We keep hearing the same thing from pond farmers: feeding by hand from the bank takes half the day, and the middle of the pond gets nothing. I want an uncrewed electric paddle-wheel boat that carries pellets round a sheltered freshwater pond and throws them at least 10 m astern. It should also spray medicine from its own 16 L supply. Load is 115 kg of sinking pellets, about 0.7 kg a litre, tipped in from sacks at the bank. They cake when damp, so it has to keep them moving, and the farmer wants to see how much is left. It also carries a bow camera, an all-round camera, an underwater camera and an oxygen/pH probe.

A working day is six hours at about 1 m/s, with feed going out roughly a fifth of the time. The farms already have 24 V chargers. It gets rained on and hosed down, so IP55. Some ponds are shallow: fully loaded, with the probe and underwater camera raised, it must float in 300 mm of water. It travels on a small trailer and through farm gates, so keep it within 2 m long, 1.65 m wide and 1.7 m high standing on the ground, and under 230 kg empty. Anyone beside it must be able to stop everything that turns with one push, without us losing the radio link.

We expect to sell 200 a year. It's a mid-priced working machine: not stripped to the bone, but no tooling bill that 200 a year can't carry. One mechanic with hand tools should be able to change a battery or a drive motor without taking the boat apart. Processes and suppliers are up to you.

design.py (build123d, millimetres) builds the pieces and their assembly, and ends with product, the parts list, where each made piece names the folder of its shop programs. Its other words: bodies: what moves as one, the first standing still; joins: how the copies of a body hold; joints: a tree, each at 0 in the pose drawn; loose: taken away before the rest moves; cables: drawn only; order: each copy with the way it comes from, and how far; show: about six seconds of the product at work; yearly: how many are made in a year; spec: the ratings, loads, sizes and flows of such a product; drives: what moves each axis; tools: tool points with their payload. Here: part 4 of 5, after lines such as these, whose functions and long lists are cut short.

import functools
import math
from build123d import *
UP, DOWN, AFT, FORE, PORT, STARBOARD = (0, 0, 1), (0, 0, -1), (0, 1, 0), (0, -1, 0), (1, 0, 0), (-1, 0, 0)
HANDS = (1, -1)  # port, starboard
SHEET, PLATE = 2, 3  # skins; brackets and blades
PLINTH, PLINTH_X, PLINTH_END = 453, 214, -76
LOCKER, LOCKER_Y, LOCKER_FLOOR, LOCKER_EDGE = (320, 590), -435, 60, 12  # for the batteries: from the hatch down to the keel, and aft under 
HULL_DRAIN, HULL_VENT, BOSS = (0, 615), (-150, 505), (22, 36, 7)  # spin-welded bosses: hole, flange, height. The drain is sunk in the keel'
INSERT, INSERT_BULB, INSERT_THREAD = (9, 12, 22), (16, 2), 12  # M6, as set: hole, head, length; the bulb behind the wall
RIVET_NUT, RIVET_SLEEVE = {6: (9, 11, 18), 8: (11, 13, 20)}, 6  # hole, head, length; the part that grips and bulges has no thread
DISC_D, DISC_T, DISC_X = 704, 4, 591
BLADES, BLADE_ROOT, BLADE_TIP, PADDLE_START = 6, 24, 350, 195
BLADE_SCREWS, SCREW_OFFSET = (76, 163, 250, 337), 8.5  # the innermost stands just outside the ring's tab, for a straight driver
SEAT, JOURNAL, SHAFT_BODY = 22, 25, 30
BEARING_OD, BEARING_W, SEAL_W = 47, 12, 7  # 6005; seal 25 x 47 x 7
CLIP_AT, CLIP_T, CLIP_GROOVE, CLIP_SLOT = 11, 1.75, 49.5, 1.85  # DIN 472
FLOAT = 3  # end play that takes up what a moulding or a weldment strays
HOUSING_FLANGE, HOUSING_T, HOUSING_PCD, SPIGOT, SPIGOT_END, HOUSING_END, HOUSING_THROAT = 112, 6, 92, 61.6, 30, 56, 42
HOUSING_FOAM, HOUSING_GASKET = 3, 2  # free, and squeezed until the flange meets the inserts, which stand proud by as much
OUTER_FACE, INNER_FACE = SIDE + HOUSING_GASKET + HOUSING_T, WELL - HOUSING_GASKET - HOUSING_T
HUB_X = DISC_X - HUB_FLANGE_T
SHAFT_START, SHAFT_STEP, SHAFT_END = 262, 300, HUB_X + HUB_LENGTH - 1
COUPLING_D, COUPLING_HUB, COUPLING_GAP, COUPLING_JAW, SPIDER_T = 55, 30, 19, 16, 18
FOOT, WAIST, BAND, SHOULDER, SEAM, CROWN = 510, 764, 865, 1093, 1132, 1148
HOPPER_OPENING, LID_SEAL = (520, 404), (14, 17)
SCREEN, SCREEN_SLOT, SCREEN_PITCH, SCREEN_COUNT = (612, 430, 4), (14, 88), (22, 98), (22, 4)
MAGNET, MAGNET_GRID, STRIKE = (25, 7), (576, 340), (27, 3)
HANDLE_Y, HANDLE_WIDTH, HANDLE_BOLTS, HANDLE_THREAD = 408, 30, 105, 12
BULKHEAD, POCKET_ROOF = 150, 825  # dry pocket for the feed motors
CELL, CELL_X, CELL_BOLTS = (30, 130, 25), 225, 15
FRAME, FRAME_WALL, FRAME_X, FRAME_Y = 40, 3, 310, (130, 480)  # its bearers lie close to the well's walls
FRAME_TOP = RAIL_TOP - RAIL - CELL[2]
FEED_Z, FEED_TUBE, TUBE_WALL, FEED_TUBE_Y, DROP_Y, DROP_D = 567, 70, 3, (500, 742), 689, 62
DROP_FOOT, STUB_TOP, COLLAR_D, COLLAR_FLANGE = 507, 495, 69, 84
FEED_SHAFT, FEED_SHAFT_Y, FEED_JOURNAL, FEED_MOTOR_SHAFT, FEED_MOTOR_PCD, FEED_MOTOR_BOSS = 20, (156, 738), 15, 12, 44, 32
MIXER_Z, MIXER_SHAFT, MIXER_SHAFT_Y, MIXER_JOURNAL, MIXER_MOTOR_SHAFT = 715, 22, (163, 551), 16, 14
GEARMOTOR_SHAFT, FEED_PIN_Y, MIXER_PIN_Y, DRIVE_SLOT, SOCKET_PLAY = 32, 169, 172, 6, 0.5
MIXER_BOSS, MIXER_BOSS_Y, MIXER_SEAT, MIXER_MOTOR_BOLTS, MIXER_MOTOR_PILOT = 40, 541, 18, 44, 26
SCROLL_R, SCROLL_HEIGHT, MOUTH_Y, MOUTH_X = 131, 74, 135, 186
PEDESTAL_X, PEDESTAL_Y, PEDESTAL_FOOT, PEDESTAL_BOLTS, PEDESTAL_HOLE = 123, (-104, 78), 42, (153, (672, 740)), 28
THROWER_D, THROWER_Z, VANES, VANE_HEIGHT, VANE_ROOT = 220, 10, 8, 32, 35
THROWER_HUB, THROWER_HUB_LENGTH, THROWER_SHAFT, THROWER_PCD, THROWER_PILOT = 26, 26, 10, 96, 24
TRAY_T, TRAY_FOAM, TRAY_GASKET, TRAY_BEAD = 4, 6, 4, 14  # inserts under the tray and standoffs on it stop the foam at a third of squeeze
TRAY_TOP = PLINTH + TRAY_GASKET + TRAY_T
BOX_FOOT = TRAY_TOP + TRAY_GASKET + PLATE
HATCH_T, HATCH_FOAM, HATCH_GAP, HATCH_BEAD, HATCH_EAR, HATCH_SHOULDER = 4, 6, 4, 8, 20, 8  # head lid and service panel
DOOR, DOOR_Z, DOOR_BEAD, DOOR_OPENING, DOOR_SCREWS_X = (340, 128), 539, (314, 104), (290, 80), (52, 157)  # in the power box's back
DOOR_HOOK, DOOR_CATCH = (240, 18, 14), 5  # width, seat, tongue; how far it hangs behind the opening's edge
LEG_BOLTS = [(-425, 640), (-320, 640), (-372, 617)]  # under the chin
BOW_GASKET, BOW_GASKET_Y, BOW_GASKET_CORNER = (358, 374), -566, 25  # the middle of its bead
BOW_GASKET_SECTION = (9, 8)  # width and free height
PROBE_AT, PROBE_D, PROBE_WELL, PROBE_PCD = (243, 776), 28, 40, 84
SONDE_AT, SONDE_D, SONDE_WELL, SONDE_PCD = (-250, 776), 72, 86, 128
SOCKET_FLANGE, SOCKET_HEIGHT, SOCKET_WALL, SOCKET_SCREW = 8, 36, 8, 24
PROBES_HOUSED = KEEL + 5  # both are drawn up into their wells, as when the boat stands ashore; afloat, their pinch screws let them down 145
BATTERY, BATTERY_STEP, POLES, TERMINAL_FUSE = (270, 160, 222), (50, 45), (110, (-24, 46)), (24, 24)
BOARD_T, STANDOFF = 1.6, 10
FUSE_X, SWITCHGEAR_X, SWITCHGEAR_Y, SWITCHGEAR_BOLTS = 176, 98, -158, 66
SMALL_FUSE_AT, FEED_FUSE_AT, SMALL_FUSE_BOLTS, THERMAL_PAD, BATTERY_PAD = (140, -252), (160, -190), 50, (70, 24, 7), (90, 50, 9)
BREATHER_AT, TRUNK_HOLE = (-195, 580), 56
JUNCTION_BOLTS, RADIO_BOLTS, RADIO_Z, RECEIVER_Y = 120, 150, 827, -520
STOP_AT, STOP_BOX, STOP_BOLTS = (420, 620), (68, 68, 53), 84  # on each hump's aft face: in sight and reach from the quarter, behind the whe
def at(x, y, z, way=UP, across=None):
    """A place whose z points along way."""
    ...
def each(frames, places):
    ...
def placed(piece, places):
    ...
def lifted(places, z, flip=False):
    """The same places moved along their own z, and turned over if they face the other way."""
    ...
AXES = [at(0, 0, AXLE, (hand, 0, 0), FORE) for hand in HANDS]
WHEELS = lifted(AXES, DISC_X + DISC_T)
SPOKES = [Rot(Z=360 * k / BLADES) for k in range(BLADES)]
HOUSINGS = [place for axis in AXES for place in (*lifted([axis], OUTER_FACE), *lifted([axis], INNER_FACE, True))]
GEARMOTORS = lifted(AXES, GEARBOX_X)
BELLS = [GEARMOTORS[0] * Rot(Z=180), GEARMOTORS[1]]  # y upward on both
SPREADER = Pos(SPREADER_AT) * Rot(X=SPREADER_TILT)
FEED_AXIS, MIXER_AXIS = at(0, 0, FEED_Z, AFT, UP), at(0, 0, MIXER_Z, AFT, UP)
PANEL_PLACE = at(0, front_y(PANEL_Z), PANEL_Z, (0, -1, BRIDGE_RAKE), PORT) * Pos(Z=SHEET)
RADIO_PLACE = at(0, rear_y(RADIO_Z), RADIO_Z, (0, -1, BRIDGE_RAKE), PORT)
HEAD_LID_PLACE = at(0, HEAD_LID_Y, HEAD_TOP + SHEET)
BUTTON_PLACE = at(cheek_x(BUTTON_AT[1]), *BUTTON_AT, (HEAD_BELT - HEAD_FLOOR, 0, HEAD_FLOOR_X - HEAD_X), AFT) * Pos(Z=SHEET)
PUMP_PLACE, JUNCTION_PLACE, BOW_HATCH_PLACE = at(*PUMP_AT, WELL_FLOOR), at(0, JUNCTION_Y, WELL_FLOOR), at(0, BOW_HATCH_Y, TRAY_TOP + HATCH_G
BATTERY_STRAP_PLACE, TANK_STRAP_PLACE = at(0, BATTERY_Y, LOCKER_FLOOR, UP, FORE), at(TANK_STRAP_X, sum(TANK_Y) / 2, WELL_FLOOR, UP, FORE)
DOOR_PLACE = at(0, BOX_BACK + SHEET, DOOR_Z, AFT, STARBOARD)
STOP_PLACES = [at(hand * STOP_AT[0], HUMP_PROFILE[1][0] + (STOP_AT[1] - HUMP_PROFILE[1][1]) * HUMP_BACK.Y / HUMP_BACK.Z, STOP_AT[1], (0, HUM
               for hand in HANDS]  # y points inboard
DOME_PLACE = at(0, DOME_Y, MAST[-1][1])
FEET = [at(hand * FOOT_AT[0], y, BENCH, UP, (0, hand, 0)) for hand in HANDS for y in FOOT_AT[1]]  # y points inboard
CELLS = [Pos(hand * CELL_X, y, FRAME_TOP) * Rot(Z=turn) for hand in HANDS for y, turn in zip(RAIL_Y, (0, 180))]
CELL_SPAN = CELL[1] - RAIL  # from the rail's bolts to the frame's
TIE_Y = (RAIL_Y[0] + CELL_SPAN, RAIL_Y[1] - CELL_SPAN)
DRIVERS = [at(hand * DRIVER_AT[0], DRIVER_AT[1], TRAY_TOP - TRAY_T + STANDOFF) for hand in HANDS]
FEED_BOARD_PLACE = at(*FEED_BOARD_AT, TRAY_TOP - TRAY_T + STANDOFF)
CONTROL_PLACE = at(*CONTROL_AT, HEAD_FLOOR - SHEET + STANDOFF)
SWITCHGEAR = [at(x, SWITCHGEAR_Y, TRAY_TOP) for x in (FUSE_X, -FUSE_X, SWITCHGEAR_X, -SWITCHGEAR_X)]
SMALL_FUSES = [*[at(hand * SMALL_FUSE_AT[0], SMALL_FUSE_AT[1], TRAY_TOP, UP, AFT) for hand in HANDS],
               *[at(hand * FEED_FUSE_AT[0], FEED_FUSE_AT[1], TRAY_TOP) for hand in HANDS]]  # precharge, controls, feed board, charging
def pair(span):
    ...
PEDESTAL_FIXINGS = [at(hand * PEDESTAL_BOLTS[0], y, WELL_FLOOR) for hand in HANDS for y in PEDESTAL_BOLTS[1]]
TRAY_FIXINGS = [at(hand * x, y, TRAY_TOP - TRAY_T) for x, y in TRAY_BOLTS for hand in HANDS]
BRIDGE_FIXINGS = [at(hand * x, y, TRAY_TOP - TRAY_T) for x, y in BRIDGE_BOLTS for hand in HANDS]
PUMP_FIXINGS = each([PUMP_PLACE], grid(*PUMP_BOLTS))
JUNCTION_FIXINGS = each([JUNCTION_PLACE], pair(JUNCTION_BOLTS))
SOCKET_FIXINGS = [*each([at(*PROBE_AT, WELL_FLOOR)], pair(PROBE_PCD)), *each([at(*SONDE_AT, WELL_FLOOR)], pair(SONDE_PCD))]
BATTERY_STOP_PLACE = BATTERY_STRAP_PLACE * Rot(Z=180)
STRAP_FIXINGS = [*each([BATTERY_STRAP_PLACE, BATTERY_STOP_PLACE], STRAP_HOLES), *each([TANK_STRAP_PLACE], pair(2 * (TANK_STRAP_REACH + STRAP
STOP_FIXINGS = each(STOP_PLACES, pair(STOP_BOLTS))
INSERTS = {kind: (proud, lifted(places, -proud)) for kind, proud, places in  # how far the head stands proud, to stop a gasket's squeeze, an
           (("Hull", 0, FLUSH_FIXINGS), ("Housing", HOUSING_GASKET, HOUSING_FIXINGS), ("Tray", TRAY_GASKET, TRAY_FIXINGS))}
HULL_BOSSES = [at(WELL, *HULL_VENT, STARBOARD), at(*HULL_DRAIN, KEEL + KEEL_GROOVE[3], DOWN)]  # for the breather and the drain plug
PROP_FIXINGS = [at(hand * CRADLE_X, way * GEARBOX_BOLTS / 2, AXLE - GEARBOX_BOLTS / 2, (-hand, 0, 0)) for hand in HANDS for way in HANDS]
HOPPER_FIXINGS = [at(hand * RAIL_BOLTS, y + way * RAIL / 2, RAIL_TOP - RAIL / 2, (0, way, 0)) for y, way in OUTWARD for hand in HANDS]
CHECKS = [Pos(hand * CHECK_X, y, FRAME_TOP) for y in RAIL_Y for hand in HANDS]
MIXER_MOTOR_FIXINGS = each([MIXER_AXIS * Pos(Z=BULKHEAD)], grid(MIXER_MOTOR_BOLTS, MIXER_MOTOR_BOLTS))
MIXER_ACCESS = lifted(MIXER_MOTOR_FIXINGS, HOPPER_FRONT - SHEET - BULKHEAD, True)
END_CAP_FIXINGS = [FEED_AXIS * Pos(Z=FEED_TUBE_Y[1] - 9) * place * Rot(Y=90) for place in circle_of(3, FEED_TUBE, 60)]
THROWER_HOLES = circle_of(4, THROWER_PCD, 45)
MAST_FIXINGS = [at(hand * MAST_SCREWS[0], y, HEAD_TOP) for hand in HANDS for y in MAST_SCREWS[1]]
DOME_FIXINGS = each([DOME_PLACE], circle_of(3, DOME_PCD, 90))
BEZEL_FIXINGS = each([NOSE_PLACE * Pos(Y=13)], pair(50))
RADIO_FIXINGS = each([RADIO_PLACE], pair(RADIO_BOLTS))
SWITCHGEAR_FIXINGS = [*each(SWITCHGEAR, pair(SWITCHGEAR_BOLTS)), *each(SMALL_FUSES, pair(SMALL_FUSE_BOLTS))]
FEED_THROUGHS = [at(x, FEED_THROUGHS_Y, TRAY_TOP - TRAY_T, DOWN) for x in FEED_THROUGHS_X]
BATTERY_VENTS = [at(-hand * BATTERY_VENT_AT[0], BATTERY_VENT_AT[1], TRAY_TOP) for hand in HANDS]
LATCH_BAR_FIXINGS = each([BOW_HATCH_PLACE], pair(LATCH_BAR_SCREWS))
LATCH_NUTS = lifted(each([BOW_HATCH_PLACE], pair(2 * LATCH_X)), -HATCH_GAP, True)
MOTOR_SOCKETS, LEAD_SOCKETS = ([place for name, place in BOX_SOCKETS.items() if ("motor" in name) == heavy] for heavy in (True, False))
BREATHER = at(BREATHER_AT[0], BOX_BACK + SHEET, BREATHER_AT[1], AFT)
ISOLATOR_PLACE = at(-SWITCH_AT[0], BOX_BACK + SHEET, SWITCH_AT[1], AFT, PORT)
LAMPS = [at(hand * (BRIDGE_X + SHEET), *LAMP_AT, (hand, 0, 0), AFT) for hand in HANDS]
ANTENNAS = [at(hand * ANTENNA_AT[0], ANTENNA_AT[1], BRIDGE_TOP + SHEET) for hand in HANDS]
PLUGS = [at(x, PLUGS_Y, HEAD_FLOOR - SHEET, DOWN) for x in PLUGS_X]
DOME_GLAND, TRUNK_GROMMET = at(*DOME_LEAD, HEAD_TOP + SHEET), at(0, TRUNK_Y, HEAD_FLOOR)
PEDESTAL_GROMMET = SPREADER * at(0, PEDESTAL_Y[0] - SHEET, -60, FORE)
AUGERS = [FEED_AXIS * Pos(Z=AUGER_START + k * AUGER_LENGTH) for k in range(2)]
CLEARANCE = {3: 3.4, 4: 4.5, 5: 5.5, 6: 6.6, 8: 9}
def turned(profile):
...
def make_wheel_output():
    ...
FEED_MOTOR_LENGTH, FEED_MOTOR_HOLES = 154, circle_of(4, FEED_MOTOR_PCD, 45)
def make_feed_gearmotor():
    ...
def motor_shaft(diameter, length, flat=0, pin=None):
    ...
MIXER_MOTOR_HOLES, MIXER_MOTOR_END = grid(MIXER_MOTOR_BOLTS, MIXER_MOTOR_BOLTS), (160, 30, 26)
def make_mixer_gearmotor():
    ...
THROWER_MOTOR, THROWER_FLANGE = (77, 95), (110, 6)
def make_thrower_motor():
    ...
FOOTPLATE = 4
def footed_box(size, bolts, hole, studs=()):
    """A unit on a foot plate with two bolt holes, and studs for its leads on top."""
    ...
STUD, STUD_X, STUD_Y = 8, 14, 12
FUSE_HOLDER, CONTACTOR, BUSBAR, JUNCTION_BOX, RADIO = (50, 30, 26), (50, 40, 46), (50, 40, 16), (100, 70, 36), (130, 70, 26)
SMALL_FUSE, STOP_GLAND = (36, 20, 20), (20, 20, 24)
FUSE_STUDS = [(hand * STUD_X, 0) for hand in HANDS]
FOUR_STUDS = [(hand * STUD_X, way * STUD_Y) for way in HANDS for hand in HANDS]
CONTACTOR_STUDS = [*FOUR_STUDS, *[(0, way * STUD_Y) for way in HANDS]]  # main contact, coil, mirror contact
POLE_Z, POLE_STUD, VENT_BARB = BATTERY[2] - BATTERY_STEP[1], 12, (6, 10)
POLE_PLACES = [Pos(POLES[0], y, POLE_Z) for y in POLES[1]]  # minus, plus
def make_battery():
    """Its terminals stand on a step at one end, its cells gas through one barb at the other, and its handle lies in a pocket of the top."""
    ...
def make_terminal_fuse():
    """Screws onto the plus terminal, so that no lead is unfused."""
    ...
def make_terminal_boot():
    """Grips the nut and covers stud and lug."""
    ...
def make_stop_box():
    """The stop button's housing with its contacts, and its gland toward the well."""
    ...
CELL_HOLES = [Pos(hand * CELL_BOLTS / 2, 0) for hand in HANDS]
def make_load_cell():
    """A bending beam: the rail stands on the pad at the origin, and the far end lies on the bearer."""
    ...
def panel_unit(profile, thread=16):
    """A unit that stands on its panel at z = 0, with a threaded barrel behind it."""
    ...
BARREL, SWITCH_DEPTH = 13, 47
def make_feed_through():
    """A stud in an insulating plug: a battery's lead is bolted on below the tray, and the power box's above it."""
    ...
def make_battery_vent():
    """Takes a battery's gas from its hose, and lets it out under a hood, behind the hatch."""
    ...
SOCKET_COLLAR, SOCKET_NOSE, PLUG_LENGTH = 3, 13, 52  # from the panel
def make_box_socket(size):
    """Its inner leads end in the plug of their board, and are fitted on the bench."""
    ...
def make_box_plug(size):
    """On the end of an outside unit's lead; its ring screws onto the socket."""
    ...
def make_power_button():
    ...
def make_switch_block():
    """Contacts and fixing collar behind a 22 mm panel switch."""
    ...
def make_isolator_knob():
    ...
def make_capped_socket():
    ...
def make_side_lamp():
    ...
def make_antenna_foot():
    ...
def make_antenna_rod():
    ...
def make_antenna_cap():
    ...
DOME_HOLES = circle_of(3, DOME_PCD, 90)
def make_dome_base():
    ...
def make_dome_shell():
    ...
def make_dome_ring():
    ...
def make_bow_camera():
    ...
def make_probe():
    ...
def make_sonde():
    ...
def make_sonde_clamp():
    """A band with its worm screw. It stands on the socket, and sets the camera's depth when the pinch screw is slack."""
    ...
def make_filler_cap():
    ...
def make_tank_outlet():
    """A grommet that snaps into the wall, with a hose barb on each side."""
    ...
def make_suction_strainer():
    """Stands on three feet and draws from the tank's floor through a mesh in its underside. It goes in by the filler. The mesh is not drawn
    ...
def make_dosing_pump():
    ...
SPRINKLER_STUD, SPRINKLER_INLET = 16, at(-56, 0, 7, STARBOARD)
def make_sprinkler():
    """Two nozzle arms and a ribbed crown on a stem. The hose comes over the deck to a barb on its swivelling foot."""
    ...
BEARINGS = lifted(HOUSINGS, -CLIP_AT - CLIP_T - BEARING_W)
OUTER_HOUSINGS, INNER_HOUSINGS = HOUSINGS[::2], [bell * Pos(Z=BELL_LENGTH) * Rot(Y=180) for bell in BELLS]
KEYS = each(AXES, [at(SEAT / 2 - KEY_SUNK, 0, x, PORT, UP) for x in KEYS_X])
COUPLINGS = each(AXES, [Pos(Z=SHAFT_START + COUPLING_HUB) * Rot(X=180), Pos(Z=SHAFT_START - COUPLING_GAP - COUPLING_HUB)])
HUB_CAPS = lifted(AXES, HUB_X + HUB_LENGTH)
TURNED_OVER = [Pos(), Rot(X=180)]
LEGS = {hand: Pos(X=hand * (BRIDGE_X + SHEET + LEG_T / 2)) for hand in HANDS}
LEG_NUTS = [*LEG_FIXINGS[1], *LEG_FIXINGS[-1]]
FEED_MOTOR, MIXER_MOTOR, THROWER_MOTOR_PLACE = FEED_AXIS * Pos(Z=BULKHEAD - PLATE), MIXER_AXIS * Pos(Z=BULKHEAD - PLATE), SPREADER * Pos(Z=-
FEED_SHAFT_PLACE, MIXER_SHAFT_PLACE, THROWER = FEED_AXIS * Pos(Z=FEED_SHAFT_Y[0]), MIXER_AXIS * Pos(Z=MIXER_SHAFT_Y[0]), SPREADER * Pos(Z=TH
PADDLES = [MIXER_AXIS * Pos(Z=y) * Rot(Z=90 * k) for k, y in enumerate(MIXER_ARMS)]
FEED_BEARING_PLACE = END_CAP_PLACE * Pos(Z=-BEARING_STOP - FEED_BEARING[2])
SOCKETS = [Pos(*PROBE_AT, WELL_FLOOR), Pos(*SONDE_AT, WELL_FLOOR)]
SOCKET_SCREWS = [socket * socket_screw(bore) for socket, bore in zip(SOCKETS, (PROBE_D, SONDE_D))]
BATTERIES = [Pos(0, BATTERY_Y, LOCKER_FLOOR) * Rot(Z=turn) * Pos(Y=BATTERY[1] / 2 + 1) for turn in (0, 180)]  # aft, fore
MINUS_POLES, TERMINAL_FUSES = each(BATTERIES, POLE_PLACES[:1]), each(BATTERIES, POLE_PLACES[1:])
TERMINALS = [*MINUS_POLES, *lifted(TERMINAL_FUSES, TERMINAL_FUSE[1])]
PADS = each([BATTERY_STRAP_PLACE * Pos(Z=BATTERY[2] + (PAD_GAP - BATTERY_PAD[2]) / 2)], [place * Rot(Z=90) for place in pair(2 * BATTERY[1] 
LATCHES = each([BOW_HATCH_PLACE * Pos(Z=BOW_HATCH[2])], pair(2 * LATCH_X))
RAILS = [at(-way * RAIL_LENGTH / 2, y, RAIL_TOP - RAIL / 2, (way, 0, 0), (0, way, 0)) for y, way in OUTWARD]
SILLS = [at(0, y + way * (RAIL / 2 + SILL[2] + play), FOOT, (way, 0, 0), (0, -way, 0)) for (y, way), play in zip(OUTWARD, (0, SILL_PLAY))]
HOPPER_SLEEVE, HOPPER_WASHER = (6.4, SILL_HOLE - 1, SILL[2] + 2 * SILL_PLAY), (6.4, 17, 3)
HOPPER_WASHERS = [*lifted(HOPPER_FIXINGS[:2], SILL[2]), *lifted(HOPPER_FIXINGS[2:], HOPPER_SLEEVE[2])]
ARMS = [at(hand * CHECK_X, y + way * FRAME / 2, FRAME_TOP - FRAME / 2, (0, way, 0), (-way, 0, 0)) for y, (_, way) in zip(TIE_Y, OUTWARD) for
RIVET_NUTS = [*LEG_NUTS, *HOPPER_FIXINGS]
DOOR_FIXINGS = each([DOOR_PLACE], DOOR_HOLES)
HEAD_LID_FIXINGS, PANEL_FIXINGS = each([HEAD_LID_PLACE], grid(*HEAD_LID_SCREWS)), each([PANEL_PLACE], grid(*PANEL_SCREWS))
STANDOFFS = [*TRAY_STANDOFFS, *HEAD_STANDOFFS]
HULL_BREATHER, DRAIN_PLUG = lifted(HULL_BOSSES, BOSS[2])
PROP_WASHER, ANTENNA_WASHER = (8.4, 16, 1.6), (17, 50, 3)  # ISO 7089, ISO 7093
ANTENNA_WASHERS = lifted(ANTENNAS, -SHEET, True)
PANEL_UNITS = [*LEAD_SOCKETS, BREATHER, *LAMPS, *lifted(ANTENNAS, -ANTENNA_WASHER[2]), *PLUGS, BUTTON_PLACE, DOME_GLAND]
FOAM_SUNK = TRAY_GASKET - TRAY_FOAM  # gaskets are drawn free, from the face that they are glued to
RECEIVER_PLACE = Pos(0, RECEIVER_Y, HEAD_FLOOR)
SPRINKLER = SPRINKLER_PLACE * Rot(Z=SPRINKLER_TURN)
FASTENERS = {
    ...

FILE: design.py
    "End cap screw": ("ISO7380 M4x10", END_CAP_FIXINGS),
    "Mixer motor nut": ("CLINCH M5", MIXER_MOTOR_FIXINGS),
    "Mixer motor screw": ("ISO4762 M5x60", lifted(MIXER_MOTOR_FIXINGS, -PLATE - 2 * MIXER_MOTOR_END[2], True)),
    "Handle screw": ("ISO7380 M6x12", each([at(0, HANDLE_Y, CROWN, DOWN, PORT)], pair(2 * HANDLE_BOLTS))),
    "Thrower motor nut": ("CLINCH M5", each([SPREADER * Pos(Z=SHEET)], THROWER_HOLES)),
    "Thrower motor screw": ("ISO4762 M5x12", lifted(each([THROWER_MOTOR_PLACE], THROWER_HOLES), -THROWER_FLANGE[1], True)),
    "Thrower set screw": ("ISO4026 M5x8", [THROWER * THROWER_SET_SCREW * Pos(Z=-0.5)]),
    "Pedestal bolt": ("ISO4762 M6x20", lifted(PEDESTAL_FIXINGS, SHEET)),
    "Socket screw": ("ISO4762 M6x25", lifted(SOCKET_FIXINGS, SOCKET_FLANGE)),
    "Probe set screw": ("ISO4017 M6x12", lifted(SOCKET_SCREWS, 12 - SOCKET_WALL)),
    "Deck screw": ("ISO4762 M6x20", [*lifted([*PUMP_FIXINGS, *JUNCTION_FIXINGS, *STOP_FIXINGS], FOOTPLATE), *lifted(STRAP_FIXINGS, PLATE)]),
    "Terminal nut": ("ISO4032 M8", TERMINALS),
    "Latch nut": ("CLINCH M6", LATCH_NUTS),
    "Latch bar nut": ("CLINCH M4", lifted(LATCH_BAR_FIXINGS, -HATCH_GAP - TRAY_T, True)),
    "Latch bar screw": ("ISO10642 M4x12", LATCH_BAR_FIXINGS),
    "Tray screw": ("ISO7380 M6x25", lifted(TRAY_FIXINGS, TRAY_T)),
    "Tray spacer": ("STANDOFF M6x8", BRIDGE_FIXINGS),
    "Bridge bolt": ("ISO7380 M6x10", lifted(BRIDGE_FIXINGS, BOX_FOOT - TRAY_TOP + TRAY_T)),
    "Leg screw": ("ISO4762 M6x16", lifted(LEG_NUTS, SHEET)),
    "Switchgear screw": ("ISO4762 M4x8", lifted(SWITCHGEAR_FIXINGS, FOOTPLATE)),
    "Standoff": ("STANDOFF M3x10", STANDOFFS),
    "Board screw": ("ISO7045 M3x8", lifted(STANDOFFS, STANDOFF + BOARD_T)),
    "Radio stud": ("STUD M4x12", lifted(RADIO_FIXINGS, -SHEET)),
    "Radio nut": ("ISO10511 M4", lifted(RADIO_FIXINGS, FOOTPLATE)),
    "Cover nut": ("CLINCH M5", lifted([*HEAD_LID_FIXINGS, *PANEL_FIXINGS, *MAGNETS, *DOOR_FIXINGS], -SHEET, True)),
    "Panel nut": ("ISO4035 M16x1.5", lifted(PANEL_UNITS, -SHEET, True)),
    "Motor socket nut": ("ISO4035 M20x1.5", lifted(MOTOR_SOCKETS, -SHEET, True)),
    "Bracket screw": ("ISO7380 M4x10", lifted(MAST_FIXINGS, SHEET + PLATE)),
    "Dome screw": ("ISO7380 M4x10", lifted(DOME_FIXINGS, -PLATE, True)),
    "Bezel screw": ("TAPPING 2.9x9.5", lifted(BEZEL_FIXINGS, 0, True)),
}


def fitted(name):
    size, places = FASTENERS[name]
    return [place * make_fastener(size) for place in places]


if __name__ == "__main__":
    assembly = Compound(children=[
        Pos() * make_boat_hull(),  # Boat hull-1
        *inserts("Hull"),  # Hull insert
        *inserts("Housing"),  # Housing insert
        *inserts("Tray"),  # Tray insert
        *placed(make_rivet_nut(), RIVET_NUTS),  # Rivet nut
        *placed(make_hull_boss(), HULL_BOSSES),  # Hull boss
        *placed(panel_unit([(22, 0), (22, 6), (18, 8)]), [BREATHER, HULL_BREATHER]),  # Breather
        DRAIN_PLUG * make_drain_plug(),  # Drain plug-1
        *placed(make_shaft_tube(), lifted(AXES, INNER_FACE + SPIGOT_END + FLOAT)),  # Shaft tube
        *placed(make_housing_gasket(), lifted(HOUSINGS, -HOUSING_T - (HOUSING_GASKET + HOUSING_FOAM) / 2)),  # Housing gasket
        *placed(make_bearing_housing(), OUTER_HOUSINGS),  # Bearing housing
        *placed(make_inner_bearing_housing(), INNER_HOUSINGS),  # Inner bearing housing
        *placed(make_wheel_shaft(), lifted(AXES, SHAFT_START)),  # Wheel shaft
        *placed(ring(JOURNAL, 32, BEARING_W), BEARINGS),  # Wheel bearing inner ring
        *placed(ring(32.5, BEARING_OD, BEARING_W), BEARINGS),  # Wheel bearing outer ring
        *placed(make_circlip(), lifted(HOUSINGS[1::2], -CLIP_AT - CLIP_T)),  # Circlip
        *placed(make_shaft_circlip(), lifted(AXES, SHAFT_START + SHAFT_CLIP_Z, True)),  # Shaft circlip
        *placed(make_lip_seal(), lifted(HOUSINGS, -SEAL_W - 1.5)),  # Lip seal
        *placed(make_key(), KEYS),  # Parallel key
        *placed(make_coupling_hub(), COUPLINGS),  # Coupling hub
        *placed(make_coupling_spider(), lifted(AXES, SHAFT_START - (COUPLING_GAP + SPIDER_T) / 2)),  # Coupling spider
        *placed(make_coupling_housing(), BELLS),  # Coupling housing
        *placed(make_motor_cradle(), [Pos(), Rot(Z=180)]),  # Motor cradle
        *placed(ring(*PROP_WASHER), PROP_FIXINGS),  # Prop washer
        GEARMOTORS[0] * make_wheel_gearmotor(1),  # Port gearmotor-1
        GEARMOTORS[0] * make_wheel_output(),  # Port gearmotor output-1
        GEARMOTORS[1] * make_wheel_gearmotor(-1),  # Starboard gearmotor-1
        GEARMOTORS[1] * make_wheel_output(),  # Starboard gearmotor output-1
        Pos() * make_drive_cover(),  # Drive cover-1
        *placed(make_wheel_hub(), lifted(AXES, HUB_X)),  # Wheel hub
        *placed(make_hub_cap(), HUB_CAPS),  # Hub cap
        *placed(make_wheel_disc(), [wheel * Pos(Z=-DISC_T / 2) * way for wheel, way in zip(WHEELS, TURNED_OVER)]),  # Wheel disc
        *placed(make_port_blade(), each(WHEELS[:1], SPOKES)),  # Port blade
        *placed(make_starboard_blade(), each(WHEELS[1:], SPOKES)),  # Starboard blade
        *placed(make_centre_ring(), [wheel * Pos(Z=RING_SEAT + PLATE / 2) * way for wheel, way in zip(WHEELS, TURNED_OVER)]),  # Centre ring
        *placed(make_frame_foot(), FEET),  # Frame foot
        *placed(make_frame_bearer(), [at(hand * FRAME_X, FRAME_Y[0], FRAME_TOP - FRAME / 2, AFT, STARBOARD) for hand in HANDS]),  # Frame bearer
        *placed(make_frame_tie(), [at(-TIE_LENGTH / 2, y, FRAME_TOP - FRAME / 2, PORT, AFT) for y in TIE_Y]),  # Frame tie
        *placed(make_frame_arm(), ARMS),  # Frame arm
        *placed(make_rivet_nut(8), CHECKS),  # Check rivet nut
        *placed(make_load_cell(), CELLS),  # Load cell
        *placed(make_hopper_rail(), RAILS),  # Hopper rail
        JUNCTION_PLACE * footed_box(JUNCTION_BOX, JUNCTION_BOLTS, CLEARANCE[6]),  # Weighing amplifier-1
        *placed(make_hopper_sill(), SILLS),  # Hopper sill
        *placed(ring(*HOPPER_SLEEVE), HOPPER_FIXINGS[2:]),  # Hopper sleeve
        *placed(ring(*HOPPER_WASHER), HOPPER_WASHERS),  # Hopper washer
        Pos() * make_hopper_port_side(),  # Hopper port side-1
        Pos() * make_hopper_starboard_side(),  # Hopper starboard side-1
        Pos() * make_hopper_front(),  # Hopper front-1
        *placed(make_access_plug(), MIXER_ACCESS),  # Access plug
        Pos() * make_hopper_back(),  # Hopper back-1
        Pos() * make_hopper_rim(),  # Hopper rim-1
        Pos() * make_hopper_bulkhead(),  # Hopper bulkhead-1
        Pos() * make_hopper_liner(),  # Hopper liner-1
        SCREEN_PLACE * make_hopper_screen(),  # Hopper screen-1
        SCREEN_PLACE * Pos(Z=(CROWN - SEAM - SHEET - LID_SEAL[1]) / 2) * make_lid_seal(),  # Lid seal-1
        *placed(make_lid_magnet(), lifted(MAGNETS, SCREEN[2])),  # Lid magnet
        *placed(turned([(0, 0), (STRIKE[0], 0), STRIKE, (0, STRIKE[1])]), lifted(MAGNETS, SCREEN[2] + MAGNET[1])),  # Lid strike
        Pos() * make_hopper_lid(),  # Hopper lid-1
        Pos(0, HANDLE_Y, CROWN + SHEET) * make_lid_handle(),  # Lid handle-1
        FEED_TUBE_PLACE * make_feed_tube(),  # Feed tube-1
        Pos(0, DROP_Y, DROP_FOOT) * make_drop_tube(),  # Drop tube-1
        END_CAP_PLACE * make_end_cap(),  # End cap-1
        FEED_BEARING_PLACE * ring(FEED_JOURNAL, 22, FEED_BEARING[2]),  # Feed bearing inner ring-1
        FEED_BEARING_PLACE * ring(22.5, *FEED_BEARING[1:]),  # Feed bearing outer ring-1
        FEED_MOTOR * make_feed_gearmotor(),  # Feed gearmotor-1
        FEED_MOTOR * motor_shaft(FEED_MOTOR_SHAFT, GEARMOTOR_SHAFT, pin=FEED_PIN_Y - BULKHEAD + PLATE),  # Feed gearmotor output-1
        FEED_SHAFT_PLACE * make_feed_shaft(),  # Feed shaft-1
        at(0, FEED_PIN_Y, FEED_Z) * make_spring_pin(20),  # Feed pin-1
        *placed(make_screw_section(), AUGERS),  # Screw section
        MIXER_AXIS * Pos(Z=MIXER_BOSS_Y) * make_mixer_boss(),  # Mixer boss-1
        MIXER_AXIS * Pos(Z=MIXER_BOSS_Y) * Rot(X=180) * make_mixer_bush(),  # Mixer bush-1
        MIXER_SHAFT_PLACE * make_mixer_shaft(),  # Mixer shaft-1
        *placed(make_mixer_paddle(), PADDLES),  # Mixer paddle
        MIXER_MOTOR * Rot(Z=90) * make_mixer_gearmotor(),  # Mixer gearmotor-1
        MIXER_MOTOR * motor_shaft(MIXER_MOTOR_SHAFT, GEARMOTOR_SHAFT, pin=MIXER_PIN_Y - BULKHEAD + PLATE),  # Mixer gearmotor output-1
        at(0, MIXER_PIN_Y, MIXER_Z) * make_spring_pin(20),  # Mixer pin-1
        Pos() * make_spreader_pedestal(),  # Spreader pedestal-1
        PEDESTAL_GROMMET * make_grommet(PEDESTAL_HOLE, 10, SHEET),  # Pedestal grommet-1
        SPREADER * make_spreader_floor(),  # Spreader floor-1
        SPREADER * Pos(Z=SHEET) * make_spreader_wall(),  # Spreader wall-1
        SPREADER * Pos(Z=SHEET + SCROLL_HEIGHT) * make_spreader_top(),  # Spreader top-1
        Pos(0, DROP_Y, STUB_TOP) * make_inlet_stub(),  # Inlet stub-1
        Pos(0, DROP_Y, STUB_TOP) * make_inlet_collar(),  # Inlet collar-1
        THROWER_MOTOR_PLACE * make_thrower_motor(),  # Thrower motor-1
        THROWER_MOTOR_PLACE * motor_shaft(THROWER_SHAFT, 36, flat=0.5),  # Thrower motor shaft-1
        THROWER * make_thrower_hub(),  # Thrower hub-1
        THROWER * make_thrower_disc(),  # Thrower disc-1
        *placed(make_thrower_vane(), [THROWER * Pos(Z=SHEET) * Rot(Z=360 * (k + 0.5) / VANES) for k in range(VANES)]),  # Thrower vane
        SOCKETS[0] * make_probe_socket(),  # Probe socket-1
        SOCKETS[1] * make_sonde_socket(),  # Sonde socket-1
        Pos(*PROBE_AT, PROBES_HOUSED) * make_probe(),  # Water probe-1
        Pos(*SONDE_AT, PROBES_HOUSED) * make_sonde(),  # Underwater camera-1
        SOCKETS[1] * Pos(Z=SOCKET_HEIGHT) * Rot(Z=-50) * make_sonde_clamp(),  # Sonde clamp-1
        PUMP_PLACE * make_dosing_pump(),  # Dosing pump-1
        Pos() * make_dosing_tank(),  # Dosing tank-1
        TANK_STRAP_PLACE * make_tank_strap(),  # Tank strap-1
        TANK_OUTLET_PLACE * make_tank_outlet(),  # Tank outlet-1
        STRAINER_PLACE * make_suction_strainer(),  # Suction strainer-1
        FILLER_PLACE * make_filler_cap(),  # Filler cap-1
        SPRINKLER * make_sprinkler(),  # Sprinkler-1
        *placed(make_battery(), BATTERIES),  # Battery
        *placed(make_terminal_fuse(), TERMINAL_FUSES),  # Terminal fuse
        *placed(make_terminal_boot(), TERMINALS),  # Terminal boot
        *placed(make_battery_pad(), PADS),  # Battery pad

        BATTERY_STOP_PLACE * make_battery_stop(),  # Battery stop-1
        BATTERY_STRAP_PLACE * make_battery_strap(),  # Battery strap-1
        BOW_HATCH_PLACE * make_latch_bar(),  # Latch bar-1
        BOW_HATCH_PLACE * make_bow_hatch(),  # Bow hatch-1
        *placed(make_hatch_latch(), LATCHES),  # Hatch latch
        Pos(0, BOW_GASKET_Y, TRAY_TOP + (HATCH_GAP - BOW_GASKET_SECTION[1]) / 2) * make_hatch_gasket(),  # Hatch gasket-1
        Pos(0, LOCKER_Y, PLINTH + FOAM_SUNK) * make_locker_gasket(),  # Locker gasket-1
        TRAY_PLACE * Pos(Z=TRAY_TOP - PLINTH + FOAM_SUNK) * make_tray_gasket(),  # Tray gasket-1
        TRAY_PLACE * Pos(Z=TRAY_GASKET) * make_power_tray(),  # Power tray-1
        *placed(make_feed_through(), FEED_THROUGHS),  # Battery stud
        *placed(make_battery_vent(), BATTERY_VENTS),  # Battery vent
        *placed(footed_box(FUSE_HOLDER, SWITCHGEAR_BOLTS, CLEARANCE[4], FUSE_STUDS), SWITCHGEAR[:2]),  # Fuse holder
        SWITCHGEAR[2] * footed_box(CONTACTOR, SWITCHGEAR_BOLTS, CLEARANCE[4], CONTACTOR_STUDS),  # Contactor-1
        SWITCHGEAR[3] * footed_box(BUSBAR, SWITCHGEAR_BOLTS, CLEARANCE[4], FOUR_STUDS),  # Busbar-1
        SMALL_FUSES[0] * footed_box(SMALL_FUSE, SMALL_FUSE_BOLTS, CLEARANCE[4], FUSE_STUDS),  # Precharge fuse-1
        SMALL_FUSES[1] * footed_box(SMALL_FUSE, SMALL_FUSE_BOLTS, CLEARANCE[4], FUSE_STUDS),  # Control fuse-1
        SMALL_FUSES[2] * footed_box(SMALL_FUSE, SMALL_FUSE_BOLTS, CLEARANCE[4], FUSE_STUDS),  # Feed fuse-1
        SMALL_FUSES[3] * footed_box(SMALL_FUSE, SMALL_FUSE_BOLTS, CLEARANCE[4], FUSE_STUDS),  # Charge fuse-1
        *placed(flat_frame(THERMAL_PAD[:2], None, THERMAL_PAD[2], 1), each(DRIVERS, [Pos(0, -3.5, (TRAY_T - STANDOFF - THERMAL_PAD[2]) / 2)])),  # Thermal pad
        *placed(make_driver_board(), DRIVERS),  # Driver board
        FEED_BOARD_PLACE * make_feed_board(),  # Feed board-1
        CONTROL_PLACE * make_control_board(),  # Control board-1
        Pos() * make_bridge_front(),  # Bridge front-1
        Pos() * make_bridge_back(),  # Bridge back-1
        Pos() * make_bridge_port_end(),  # Bridge port end-1
        Pos() * make_bridge_starboard_end(),  # Bridge starboard end-1
        Pos() * make_box_front(),  # Box front-1
        Pos() * make_box_back(),  # Box back-1
        *placed(make_box_socket(20), MOTOR_SOCKETS),  # Motor socket
        *placed(make_box_plug(20), MOTOR_SOCKETS),  # Motor plug
        *placed(make_box_socket(16), LEAD_SOCKETS),  # Lead socket
        *placed(make_box_plug(16), LEAD_SOCKETS),  # Lead plug
        TRAY_PLACE * Pos(Z=BOX_FOOT - PLATE - PLINTH) * make_box_foot(),  # Box foot-1
        Pos() * make_head_tray(),  # Head tray-1
        Pos() * make_head_back(),  # Head back-1
        Pos() * make_head_roof(),  # Head roof-1
        Pos() * make_neck_fairing(),  # Neck fairing-1
        LEGS[1] * make_port_leg(),  # Port leg-1
        LEGS[-1] * make_starboard_leg(),  # Starboard leg-1
        HEAD_LID_PLACE * Pos(Z=(HATCH_GAP - HATCH_FOAM) / 2) * make_head_gasket(),  # Head gasket-1
        HEAD_LID_PLACE * Pos(Z=HATCH_GAP) * make_head_lid(),  # Head lid-1
        PANEL_PLACE * Pos(Z=(HATCH_GAP - HATCH_FOAM) / 2) * make_panel_gasket(),  # Panel gasket-1
        PANEL_PLACE * Pos(Z=HATCH_GAP) * make_service_panel(),  # Service panel-1
        DOOR_PLACE * make_door_gasket(),  # Door gasket-1
        DOOR_PLACE * Pos(Z=HATCH_GAP) * make_box_door(),  # Box door-1
        DOOR_PLACE * Pos(0, -DOOR_OPENING[1] / 2 - DOOR_CATCH, HATCH_GAP) * make_door_hook(),  # Door hook-1
        *placed(make_wing_screw(21, 22, 20, bail=True), each(lifted(HEAD_LID_FIXINGS, WING_SHOULDER), [Rot(Z=90)])),  # Lid wing screw
        *placed(make_wing_screw(12, 18, 14), [*each(lifted(PANEL_FIXINGS, WING_SHOULDER), [Rot(Z=90)]), *lifted(DOOR_FIXINGS, WING_SHOULDER)]),  # Panel wing screw
        Pos() * make_camera_bezel(),  # Camera bezel-1
        CAMERA_PLACE * make_bow_camera(),  # Bow camera-1
        Pos() * make_dome_bracket(),  # Dome bracket-1
        DOME_PLACE * make_dome_base(),  # Dome camera base-1
        DOME_PLACE * make_dome_shell(),  # Dome camera shell-1
        DOME_PLACE * make_dome_ring(),  # Dome camera ring-1
        DOME_GLAND * make_split_gland(),  # Dome gland-1
        *placed(make_blind_nut(), lifted(MAST_FIXINGS, 0, True)),  # Bracket nut
        TRUNK_GROMMET * make_grommet(TRUNK_HOLE, TRUNK_HOLE - 6, SHEET),  # Trunk grommet-1
        *placed(make_antenna_foot(), ANTENNAS),  # Antenna foot
        *placed(make_antenna_rod(), ANTENNAS),  # Antenna rod
        *placed(make_antenna_cap(), ANTENNAS),  # Antenna cap
        *placed(ring(*ANTENNA_WASHER), ANTENNA_WASHERS),  # Antenna washer
        *placed(make_side_lamp(), LAMPS),  # Side lamp
        PLUGS[0] * make_capped_socket(),  # Charge socket-1
        PLUGS[1] * make_capped_socket(),  # Service socket-1
        BUTTON_PLACE * make_power_button(),  # Power button-1
        *placed(panel_unit([(30, 0), (30, 11), (22, 11), (22, 20), (40, 20), (40, 39, 8)], 22), lifted(STOP_PLACES, STOP_BOX[2])),  # Stop button
        *placed(make_stop_box(), STOP_PLACES),  # Stop button contacts
        ISOLATOR_PLACE * make_isolator_knob(),  # Isolator knob-1
        ISOLATOR_PLACE * make_switch_block(),  # Isolator contacts-1
        RADIO_PLACE * footed_box(RADIO, RADIO_BOLTS, CLEARANCE[4]),  # Radio modem-1
        RECEIVER_PLACE * turned([(0, 0), (60, 0), (60, 18, 6), (0, 18)]),  # Satellite receiver-1
        *fitted("Housing screw"),  # Housing screw
        *fitted("Coupling housing screw"),  # Coupling housing screw
        *fitted("Cradle screw"),  # Cradle screw
        *fitted("Gearbox screw"),  # Gearbox screw
        *fitted("Prop screw"),  # Prop screw
        *fitted("Coupling set screw"),  # Coupling set screw
        *fitted("Cover screw"),  # Cover screw
        *fitted("Hub screw"),  # Hub screw
        *fitted("Blade screw"),  # Blade screw
        *fitted("Blade nut"),  # Blade nut
        *fitted("Ring screw"),  # Ring screw
        *fitted("Ring nut"),  # Ring nut
        *fitted("Cap screw"),  # Cap screw
        *fitted("Foot bolt"),  # Foot bolt
        *fitted("Bearer screw"),  # Bearer screw
        *fitted("Rail screw"),  # Rail screw
        *fitted("Check screw"),  # Check screw
        *fitted("Check nut"),  # Check nut
        *fitted("Check lock nut"),  # Check lock nut
        *fitted("Hopper bolt"),  # Hopper bolt
        *fitted("Sleeve bolt"),  # Sleeve bolt
        *fitted("Feed motor screw"),  # Feed motor screw
        *fitted("End cap screw"),  # End cap screw
        *fitted("Mixer motor nut"),  # Mixer motor nut
        *fitted("Mixer motor screw"),  # Mixer motor screw
        *fitted("Handle screw"),  # Handle screw
        *fitted("Thrower motor nut"),  # Thrower motor nut
        *fitted("Thrower motor screw"),  # Thrower motor screw
        *fitted("Thrower set screw"),  # Thrower set screw
        *fitted("Pedestal bolt"),  # Pedestal bolt
        *fitted("Socket screw"),  # Socket screw
        *fitted("Probe set screw"),  # Probe set screw
        *fitted("Deck screw"),  # Deck screw
        *fitted("Terminal nut"),  # Terminal nut
        *fitted("Latch nut"),  # Latch nut
        *fitted("Latch bar nut"),  # Latch bar nut
        *fitted("Latch bar screw"),  # Latch bar screw
        *fitted("Tray screw"),  # Tray screw
        *fitted("Tray spacer"),  # Tray spacer
        *fitted("Bridge bolt"),  # Bridge bolt
        *fitted("Leg screw"),  # Leg screw
        *fitted("Switchgear screw"),  # Switchgear screw
        *fitted("Standoff"),  # Standoff
        *fitted("Board screw"),  # Board screw
        *fitted("Radio stud"),  # Radio stud
        *fitted("Radio nut"),  # Radio nut
        *fitted("Cover nut"),  # Cover nut
        *fitted("Panel nut"),  # Panel nut
        *fitted("Motor socket nut"),  # Motor socket nut
        *fitted("Bracket screw"),  # Bracket screw
        *fitted("Dome screw"),  # Dome screw
        *fitted("Bezel screw"),  # Bezel screw
    ])


# ---------------------------------------------------------------- product

def made(material, finish, *names):
    return {name: {"folder": name.lower().replace(" ", "_"), "material": material, "finish": finish} for name in names}


def bought(name, material, finish, grams, threads=()):
    return {"bought": name, "material": material, "finish": finish, "grams": grams, **({"threads": list(threads)} if threads else {})}


def thread(d, pitch, length, places=(Pos(),), male=False):
    return [{"male": male, "d": d, "pitch": pitch, "from": list(place.position), "to": list((place * Pos(Z=-length)).position)} for place in places]


def copies(name, last=1, first=1):
    return [f"{name}-{k}" for k in range(first, last + 1)]


def one(*names):
    return [f"{name}-1" for name in names]


def side_of(side, *counts):
    """The copies of one side, from names and how many of each a side has."""
    return [copy for name, count in counts for copy in copies(name, count * (side + 1), count * side + 1)]


def put(names, way=UP, travel=100):
    return {"put": names, "from": list(way), "travel": travel}


def moved(names, *path):
    return {"put": names, "path": [list(leg) for leg in path]}


def group(name, *steps):
    return {"group": name, "steps": list(steps)}


def way_of(place, sign=1):
    return [round(sign * value, 6) for value in Plane(place).z_dir]


def inserted(name, places, travel, first=1, last=None, sign=1):
    """One step for each direction that the copies come from."""
    ways = {}
    for number, place in list(enumerate(places, 1))[first - 1:last]:
        ways.setdefault(tuple(way_of(place, sign)), []).append(f"{name}-{number}")
    return [put(names, way, travel) for way, names in ways.items()]


def driven(name, first=1, last=None, sign=1):
    size, places = FASTENERS[name]
    return inserted(name, places, make_fastener(size).bounding_box().size.Z + 2, first, last, sign)


def carried(copy, place, lift, *stations):
    """Brought in by way of stations listed from its place outward; None keeps a coordinate."""
    points = [place.position, (place * Pos(Z=lift)).position]
    for station in stations:
        points.append(Vector(*[old if new is None else new for old, new in zip(points[-1], station)]))
    return moved([copy], *[b - a for a, b in zip(points, points[1:])])


def led_in(name, first, last, *stations):
    size, places = FASTENERS[name]
    return [carried(f"{name}-{k}", places[k - 1], make_fastener(size).bounding_box().size.Z + 5, *stations) for k in range(first, last + 1)]


def joined(kind, *pairs):
    return [[a if "-" in a else a + "-1", b if "-" in b else b + "-1", kind] for a, b in pairs]


SHEET_ALLOY, BAR_ALLOY, TUBE_ALLOY, STAINLESS, ACETAL = "aluminium 5052-H32", "aluminium 6061-T6", "aluminium 6063-T6", "stainless steel 304", "acetal (POM)"
WHITE, GREY, DARK, BLACK, ORANGE = "#e9eaeb paint", "#8b8d90 paint", "#3a3c3f paint", "#1b1b1c paint", "#f07314 paint"
BARREL_THREAD, SWITCH_THREAD = thread(16, 1.5, BARREL, male=True), thread(22, 1.5, BARREL, male=True)
WHEEL_GEARMOTOR = "right-angle bevel gear motor 24 V 400 W, 25:1, 120 rpm, 26 N m, with Hall encoder and thermal switch, IP65, "
FEED_GEARMOTOR = "planetary gear motor 24 V 45 W, 51:1, 60 rpm, 5 N m, with encoder, stainless, IP67"
MIXER_GEARMOTOR = "worm gear motor 24 V 80 W, 100:1, 25 rpm, 18 N m, IP65"
THROWER_DRIVE = "brushed DC motor 24 V 150 W, 2400 rpm, flanged, stainless, IP67"
DOME_CAMERA, ANTENNA = "dome camera 12 V 3 W, IP66", "glass-fibre combination rod antenna 1.4 / 2.4 GHz and GNSS, bulkhead mount"
STOP_BUTTON, ISOLATOR = "emergency stop switch in its box, 24 V 6 A, latching mushroom head, 2 NC, gland for two 5 mm leads, IP65", "battery isolator switch 24 V 150 A"
CONNECTORS = [("Motor", 20, "2 pins, 45 A, keyed", 24), ("Lead", 16, "7 pins, 7 A a pin, keyed and coded", 14)]

PIECES = {
    **made("HDPE", "#2b2b2c plastic", "Boat hull", "Dosing tank"),
    **made("HDPE", "#8b8d90 plastic", "Bow hatch"),
    **made("HDPE", "#e9eaeb plastic", "Port leg", "Starboard leg"),
    **made(SHEET_ALLOY, WHITE, "Hopper port side", "Hopper starboard side", "Hopper back", "Hopper rim", "Hopper liner", "Hopper bulkhead",
           "Hopper lid", "Bridge front", "Bridge back", "Bridge port end", "Bridge starboard end", "Head tray", "Head back", "Service panel"),
    **made(SHEET_ALLOY, GREY, "Hopper front", "Box front", "Box back", "Box foot", "Drive cover", "Spreader pedestal", "Spreader floor", "Spreader wall", "Spreader top",
           "Box door", "Door hook"),
    **made(SHEET_ALLOY, DARK, "Head roof", "Head lid", "Frame foot", "Power tray"),
    **made(SHEET_ALLOY, BLACK, "Wheel disc", "Centre ring", "Dome bracket"),
    **made(SHEET_ALLOY, ORANGE, "Port blade", "Starboard blade"),
    **made(SHEET_ALLOY, "aluminium", "Motor cradle", "Hopper screen", "Battery strap", "Battery stop", "Tank strap", "Latch bar"),
    **made(BAR_ALLOY, BLACK, "Bearing housing", "Wheel hub", "Hub cap", "End cap", "Coupling housing", "Inlet collar", "Probe socket", "Sonde socket", "Inner bearing housing"),
    **made(BAR_ALLOY, WHITE, "Mixer boss"),
    **made(TUBE_ALLOY, "aluminium", "Shaft tube"),
    **made(TUBE_ALLOY, DARK, "Frame bearer", "Frame tie", "Frame arm", "Hopper rail", "Hopper sill"),
    **made(TUBE_ALLOY, BLACK, "Feed tube", "Drop tube", "Inlet stub"),
    **made(STAINLESS, "stainless steel", "Wheel shaft", "Feed shaft", "Screw section", "Mixer shaft", "Mixer paddle", "Thrower hub", "Thrower disc", "Thrower vane"),
    **made("PA12", "white plastic", "Neck fairing"),
    **made("PA12", "#f07314 plastic", "Camera bezel"),
    **made("foam", "black rubber", "Housing gasket", "Locker gasket", "Tray gasket", "Head gasket", "Panel gasket", "Door gasket", "Battery pad"),  # closed-cell EPDM
    **made("FR4", "green plastic", "Driver board", "Feed board", "Control board"),
    **{name: {"bought": size, "material": STAINLESS, "finish": "stainless steel"} for name, (size, _) in FASTENERS.items()},
    **{f"Wheel bearing {part} ring": {"bought": "BEARING 6005", "material": "stainless steel 420"} for part in ("inner", "outer")},
    **{f"Feed bearing {part} ring": bought("self-aligning ball bearing 2202-2RS, 15 x 35 x 14", "stainless steel 420", "stainless steel", grams) for part, grams in (("inner", 21), ("outer", 39))},
    **{f"{kind} insert": bought("closed-end knurled rivet nut M6 for plastics, grip 5 to 7, with a seal under its " + (f"{proud} mm spacer head" if proud else "countersunk head"),
                                STAINLESS, "stainless steel", 8 + 0.5 * proud, thread(6, 1, INSERT_THREAD, [Pos(Z=-INSERT_GRIP)])) | {"set": True} for kind, (proud, _) in INSERTS.items()},
    **{name: bought(f"closed-end countersunk rivet nut M{size}, grip 2.5 to 4.5", STAINLESS, "stainless steel", grams,
                    thread(size, pitch, RIVET_NUT[size][2] - 2 - RIVET_SLEEVE, [Pos(Z=-RIVET_SLEEVE)])) for name, size, pitch, grams in (("Rivet nut", 6, 1, 5), ("Check rivet nut", 8, 1.25, 8))},
    "Prop washer": {"bought": "ISO7089 M8", "material": STAINLESS, "finish": "stainless steel"},
    "Antenna washer": bought("large washer ISO 7093 17 x 50 x 3", STAINLESS, "stainless steel", 41),
    "Hopper sleeve": bought("spacer sleeve 6.4 x 10 x 14", STAINLESS, "stainless steel", 5),
    "Hopper washer": bought("thick washer DIN 7349 6.4 x 17 x 3", STAINLESS, "stainless steel", 4.6),
    "Lid handle": bought("angular bridge handle, anodised aluminium, 210 between two M6 threads", TUBE_ALLOY, "aluminium", 350, thread(6, 1, HANDLE_THREAD, HANDLE_TAPS)),
    "Lid seal": bought("hollow D-section seal 14 x 17, self-adhesive, EPDM, 2.2 m", "rubber EPDM", "black rubber", 170),
    "Lid magnet": bought("ferrite pot magnet 25 x 7 with stud M5 x 8, 40 N, stainless", "stainless steel 430", "stainless steel", 22, thread(5, 0.8, 8, male=True)),
    "Lid strike": bought("counter disc for magnets 27 x 3", "stainless steel 430", "stainless steel", 13),
    "Hull boss": bought("spin-weld boss M16x1.5 for a 22 mm hole", "HDPE", "#2b2b2c plastic", 6, thread(16, 1.5, BARREL, [Pos(Z=BOSS[2])])),
    "Drain plug": bought("screw plug M16x1.5 with sealing ring", "stainless steel 316", "stainless steel", 25, BARREL_THREAD),
    "Access plug": bought("blind rubber grommet for a 12 mm hole, 2 mm panel", "rubber EPDM", "grey rubber", 0.8),
    "Bracket nut": bought("closed-end clinch nut M4", STAINLESS, "stainless steel", 1.8, thread(4, 0.7, BLIND_NUT[2] + CLINCH_SUNK, [Pos(Z=BLIND_NUT[2])])),
    "Hatch gasket": bought("hollow D-section seal 9 x 8, self-adhesive, EPDM sponge, 1.42 m, ends bonded", "foam", "black rubber", 20),
    "Hatch latch": bought("flush screw-down hatch latch 100, folding ring, spindle M6, with sealing ring", "PA6-GF30", "#8b8d90 plastic", 120,
                          thread(6, 1, LATCH_THREAD, [Pos(Z=-LATCH_REACH)], male=True)),
    "Breather": bought("membrane vent plug M16x1.5 with sealing ring, IP67", "PA6", "dark grey plastic", 5, BARREL_THREAD),
    "Thermal pad": bought("soft thermal gap pad 70 x 24 x 7, 3 W/m K, self-adhesive", "silicone", "grey rubber", 30),
    "Dome gland": bought("split cable gland M16x1.5, long thread, cable 4 mm, IP67", "PA6", "black plastic", 9, thread(16, 1.5, SPLIT_GLAND[4], male=True)),
    **{f"{name} socket": bought(f"sealed panel socket M{size}x1.5, {pins}, IP68", "PA6", "black plastic", grams,
                                [*thread(size, 1.5, BARREL, male=True), *thread(size, 1, SOCKET_NOSE - SOCKET_COLLAR, [Pos(Z=SOCKET_NOSE)], male=True)]) for name, size, pins, grams in CONNECTORS},
    **{f"{name} plug": bought(f"sealed cable plug with ring M{size}x1, {pins}, IP68", "PA6", "black plastic", grams + 8,
                              thread(size, 1, SOCKET_NOSE - SOCKET_COLLAR - 1, [Pos(Z=SOCKET_NOSE)])) for name, size, pins, grams in CONNECTORS},
    "Battery stud": bought("sealed feed-through terminal M16x1.5 with studs M8, 100 A", "PA6-GF30", "black plastic", 30, BARREL_THREAD),
    "Battery vent": bought("hooded membrane vent M16x1.5 with barb, hose 6 mm, IP66", "PA6", "dark grey plastic", 6, BARREL_THREAD),
    "Terminal boot": bought("rubber boot for an M8 battery terminal", "rubber EPDM", "black rubber", 4),
    "Sonde clamp": bought("worm-drive band clamp 60 to 80, 12 wide", STAINLESS, "stainless steel", 30),
    "Shaft circlip": bought("stainless retaining ring for a 25 shaft, 1.2 thick, groove 23.9 x 1.3", "stainless spring steel 301", "stainless steel", 1.8),
    "Circlip": bought("bore circlip DIN 472 47 x 1.75, groove 49.5 x 1.85", "stainless spring steel 301", "stainless steel", 6.5),
    "Lip seal": bought("rotary shaft seal 25 x 47 x 7, type AS, nbr", "rubber NBR", "black rubber", 14),
    "Parallel key": bought("parallel key DIN6885 A 6 x 6 x 25, stainless", STAINLESS, "stainless steel", 6.7),
    "Coupling hub": bought("jaw coupling hub 55 x 30, bore 22 H7 with keyway", BAR_ALLOY, "aluminium", 180, thread(6, 1, 13, [COUPLING_SCREW])),
    "Coupling spider": bought("jaw coupling spider 55, 98 Shore A, 60 N m", "TPU", "red plastic", 17),
    **{f"{side} gearmotor": bought(WHEEL_GEARMOTOR + hand, "aluminium A380", DARK, 6750, thread(8, 1.25, 14, GEARBOX_TAPS)) for side, hand in (("Port", "left-hand"), ("Starboard", "right-hand"))},
    **{f"{side} gearmotor output": bought(WHEEL_GEARMOTOR + hand, STAINLESS, "stainless steel", 240) for side, hand in (("Port", "left-hand"), ("Starboard", "right-hand"))},
    "Feed gearmotor": bought(FEED_GEARMOTOR, STAINLESS, "stainless steel", 1450, thread(5, 0.8, 10, FEED_MOTOR_HOLES)),
    "Feed gearmotor output": bought(FEED_GEARMOTOR, STAINLESS, "stainless steel", 50),
    "Mixer gearmotor": bought(MIXER_GEARMOTOR, "aluminium A380", GREY, 1900),
    "Mixer gearmotor output": bought(MIXER_GEARMOTOR, STAINLESS, "stainless steel", 55),
    "Thrower motor": bought(THROWER_DRIVE, STAINLESS, "stainless steel", 1850),
    "Thrower motor shaft": bought(THROWER_DRIVE, STAINLESS, "stainless steel", 34),
    **{name: bought("slotted spring pin ISO 8752 5 x 20, stainless", "stainless spring steel 301", "stainless steel", 1.8) for name in ("Mixer pin", "Feed pin")},
    "Mixer bush": bought("flanged plain bush 16 x 18 x 12, flange 24, plastic", "PA6", "dark grey plastic", 1.2),
    "Load cell": bought("bending beam load cell 100 kg, IP67", BAR_ALLOY, "aluminium", 190, thread(6, 1, CELL[2], each([Pos(0, y, CELL[2]) for y in (0, CELL_SPAN)], CELL_HOLES))),
    "Weighing amplifier": bought("four-channel load cell amplifier 24 V, RS-485, IP67", "aluminium A380", GREY, 260),
    "Water probe": bought("oxygen and pH probe 24 V, RS-485, 28 x 540", "stainless steel 316", "stainless steel", 900),
    "Underwater camera": bought("underwater HD camera 24 V 5 W, with lamp", "PVC", "#12315e plastic", 1400),
    "Dosing pump": bought("diaphragm pump 24 V 40 W, 4 L/min, self-priming, with check valves, IP67", "PP", "black plastic", 700),
    "Tank outlet": bought("push-in tank outlet for a 16 mm hole, with a barb on each side, hose 6 mm", "TPE", "black plastic", 5),
    "Suction strainer": bought("weighted foot strainer 30 mm, 50 mesh, with side barb, hose 6 mm", "stainless steel 316", "stainless steel", 55),
    "Filler cap": bought("vented push-in tank cap 50 mm", "TPE", "black plastic", 35),
    "Sprinkler": bought("two-arm sprinkler head with stud M6 and swivel inlet, hose 6 mm", ACETAL, "black plastic", 130, thread(6, 1, SPRINKLER_STUD, male=True)),
    "Battery": bought("sealed lead-acid battery 24 V 45 Ah, AGM, with handle, central vent and M8 studs", "ABS", "dark grey plastic", 27000, thread(8, 1.25, POLE_STUD, lifted(POLE_PLACES, POLE_STUD), male=True)),
    "Terminal fuse": bought("battery terminal fuse 60 A 58 V, M8, ignition protected, IP66", "PA6-GF30", "red plastic", 45,
                            [*thread(8, 1.25, POLE_STUD + 2, [Pos(Z=POLE_STUD + 2)]), *thread(8, 1.25, STUD, [Pos(Z=TERMINAL_FUSE[1] + STUD)], male=True)]),
    "Fuse holder": bought("MIDI fuse holder with fuse 40 A 32 V", "PA6-GF30", "black plastic", 50),
    "Charge fuse": bought("blade fuse holder with fuse 15 A 32 V", "PA6-GF30", "black plastic", 22),
    "Precharge fuse": bought("blade fuse holder with fuse 2 A 32 V", "PA6-GF30", "black plastic", 22),
    "Control fuse": bought("blade fuse holder with fuse 5 A 32 V", "PA6-GF30", "black plastic", 22),
    "Feed fuse": bought("blade fuse holder with fuse 30 A 32 V", "PA6-GF30", "black plastic", 22),
    "Contactor": bought("DC contactor 150 A with NC mirror contact, coil 24 V 3 W with suppressor diode", "PA6-GF30", "black plastic", 190),
    "Busbar": bought("negative busbar 150 A, four studs", "PA6-GF30", "black plastic", 80),
    "Pedestal grommet": bought("slit rubber grommet for a 28 mm hole, 28 x 10, 2 mm panel", "rubber EPDM", "black rubber", 4),
    "Trunk grommet": bought("rubber grommet for a 56 mm hole, 56 x 50, 2 mm panel", "rubber EPDM", "black rubber", 4),
    **{name: bought(f"wing-head sealing screw M5 x 6, shoulder 8 x 8, collar {collar}", STAINLESS, "stainless steel", grams,
                    thread(5, 0.8, WING_THREAD, [Pos(Z=-WING_SHOULDER)], male=True)) for name, collar, grams in (("Lid wing screw", 21, 25), ("Panel wing screw", 12, 12))},
    "Bow camera": bought("panel camera 12 V 2 W, IP67", BAR_ALLOY, BLACK, 60),
    "Dome camera base": bought(DOME_CAMERA, "aluminium A380", GREY, 260, thread(4, 0.7, 8, lifted(DOME_HOLES, 0, True))),
    "Dome camera shell": bought(DOME_CAMERA, "PC", "black plastic", 220),
    "Dome camera ring": bought(DOME_CAMERA, "PC", "white plastic", 12),
    "Antenna foot": bought(ANTENNA, STAINLESS, "stainless steel", 110, BARREL_THREAD),
    "Antenna rod": bought(ANTENNA, "PBT-GF30", "black plastic", 130),
    "Antenna cap": bought(ANTENNA, STAINLESS, "stainless steel", 15),
    "Side lamp": bought("LED marker lamp 24 V 2 W, IP67", "PC", "#c4c8ff plastic", 30, BARREL_THREAD),
    "Charge socket": bought("sealed panel socket M16, 2 pins, 24 V 16 A, with its blanking plug", "PA6", "#12315e plastic", 25, BARREL_THREAD),
    "Service socket": bought("sealed panel socket M16, 6 pins, with its blanking plug", "PA6", "#12315e plastic", 25, BARREL_THREAD),
    "Power button": bought("lit latching power switch M16, 24 V 3 A, IP67", STAINLESS, "stainless steel", 18, BARREL_THREAD),
    "Stop button": bought(STOP_BUTTON, "PA6", "red plastic", 28, SWITCH_THREAD),
    "Stop button contacts": bought(STOP_BUTTON, "ABS", "yellow plastic", 130, thread(22, 1.5, BARREL, [Pos(Z=STOP_BOX[2])])),
    "Isolator knob": bought(ISOLATOR, "PA6", "grey plastic", 40, SWITCH_THREAD),
    "Isolator contacts": bought(ISOLATOR, "PA6-GF30", "black plastic", 120, thread(22, 1.5, BARREL - SHEET, [Pos(Z=-SHEET)])),
    "Radio modem": bought("data and video radio 1.4 / 2.4 GHz, 24 V 8 W", BAR_ALLOY, "aluminium", 280),
    "Satellite receiver": bought("satellite receiver with compass and inertial unit, 5 V", "ABS", "black plastic", 50),
}

SIDES = ("Port", "Starboard")
HOPPER_SIDES, BRIDGE_ENDS = ("Hopper port side", "Hopper starboard side"), ("Bridge port end", "Bridge starboard end")


def wheel_body(side):
    screws = BLADES * len(BLADE_SCREWS)
    return [*copies(SIDES[side] + " blade", BLADES), *one(SIDES[side] + " gearmotor output"),
            *side_of(side, ("Wheel shaft", 1), ("Wheel bearing inner ring", 2), ("Shaft circlip", 1), ("Parallel key", 2), ("Coupling hub", 2), ("Coupling set screw", 2), ("Coupling spider", 1),
                     ("Wheel hub", 1), ("Hub cap", 1), ("Cap screw", 1), ("Wheel disc", 1), ("Centre ring", 1), ("Hub screw", BLADES), ("Ring screw", BLADES), ("Ring nut", BLADES),
                     ("Blade screw", screws), ("Blade nut", screws))]


JOINS = [
    *joined("crimp", *[(nut, SIDES[k // len(LEG_BOLTS)] + " leg") for k, nut in enumerate(copies("Rivet nut", len(LEG_NUTS)))],
            *[(nut, f"Hopper rail-{k // 2 + 1}") for k, nut in enumerate(copies("Rivet nut", len(RIVET_NUTS), len(LEG_NUTS) + 1))],
            *zip(copies("Check rivet nut", 4), copies("Frame arm", 4)),
            *[(nut, "Boat hull") for kind, (_, places) in INSERTS.items() for nut in copies(f"{kind} insert", len(places))]),
    *joined("clamp", ("Sonde clamp", "Underwater camera")),
    *joined("press", *[(f"Wheel bearing inner ring-{k + 1}", f"Wheel shaft-{k // 2 + 1}") for k in range(4)],
            *zip(copies("Lip seal", 4), [f"{name}-{k}" for k in (1, 2) for name in ("Bearing housing", "Inner bearing housing")]),
            ("Feed bearing outer ring", "End cap"), ("Mixer bush", "Mixer boss"), *zip(copies("Terminal boot", 4), copies("Terminal nut", 4))),
    # Spring pins grip by springing open in their holes; they are drawn as closed tubes at their fitted size
    *joined("press", ("Mixer pin", "Mixer gearmotor output"), ("Feed pin", "Feed gearmotor output")),
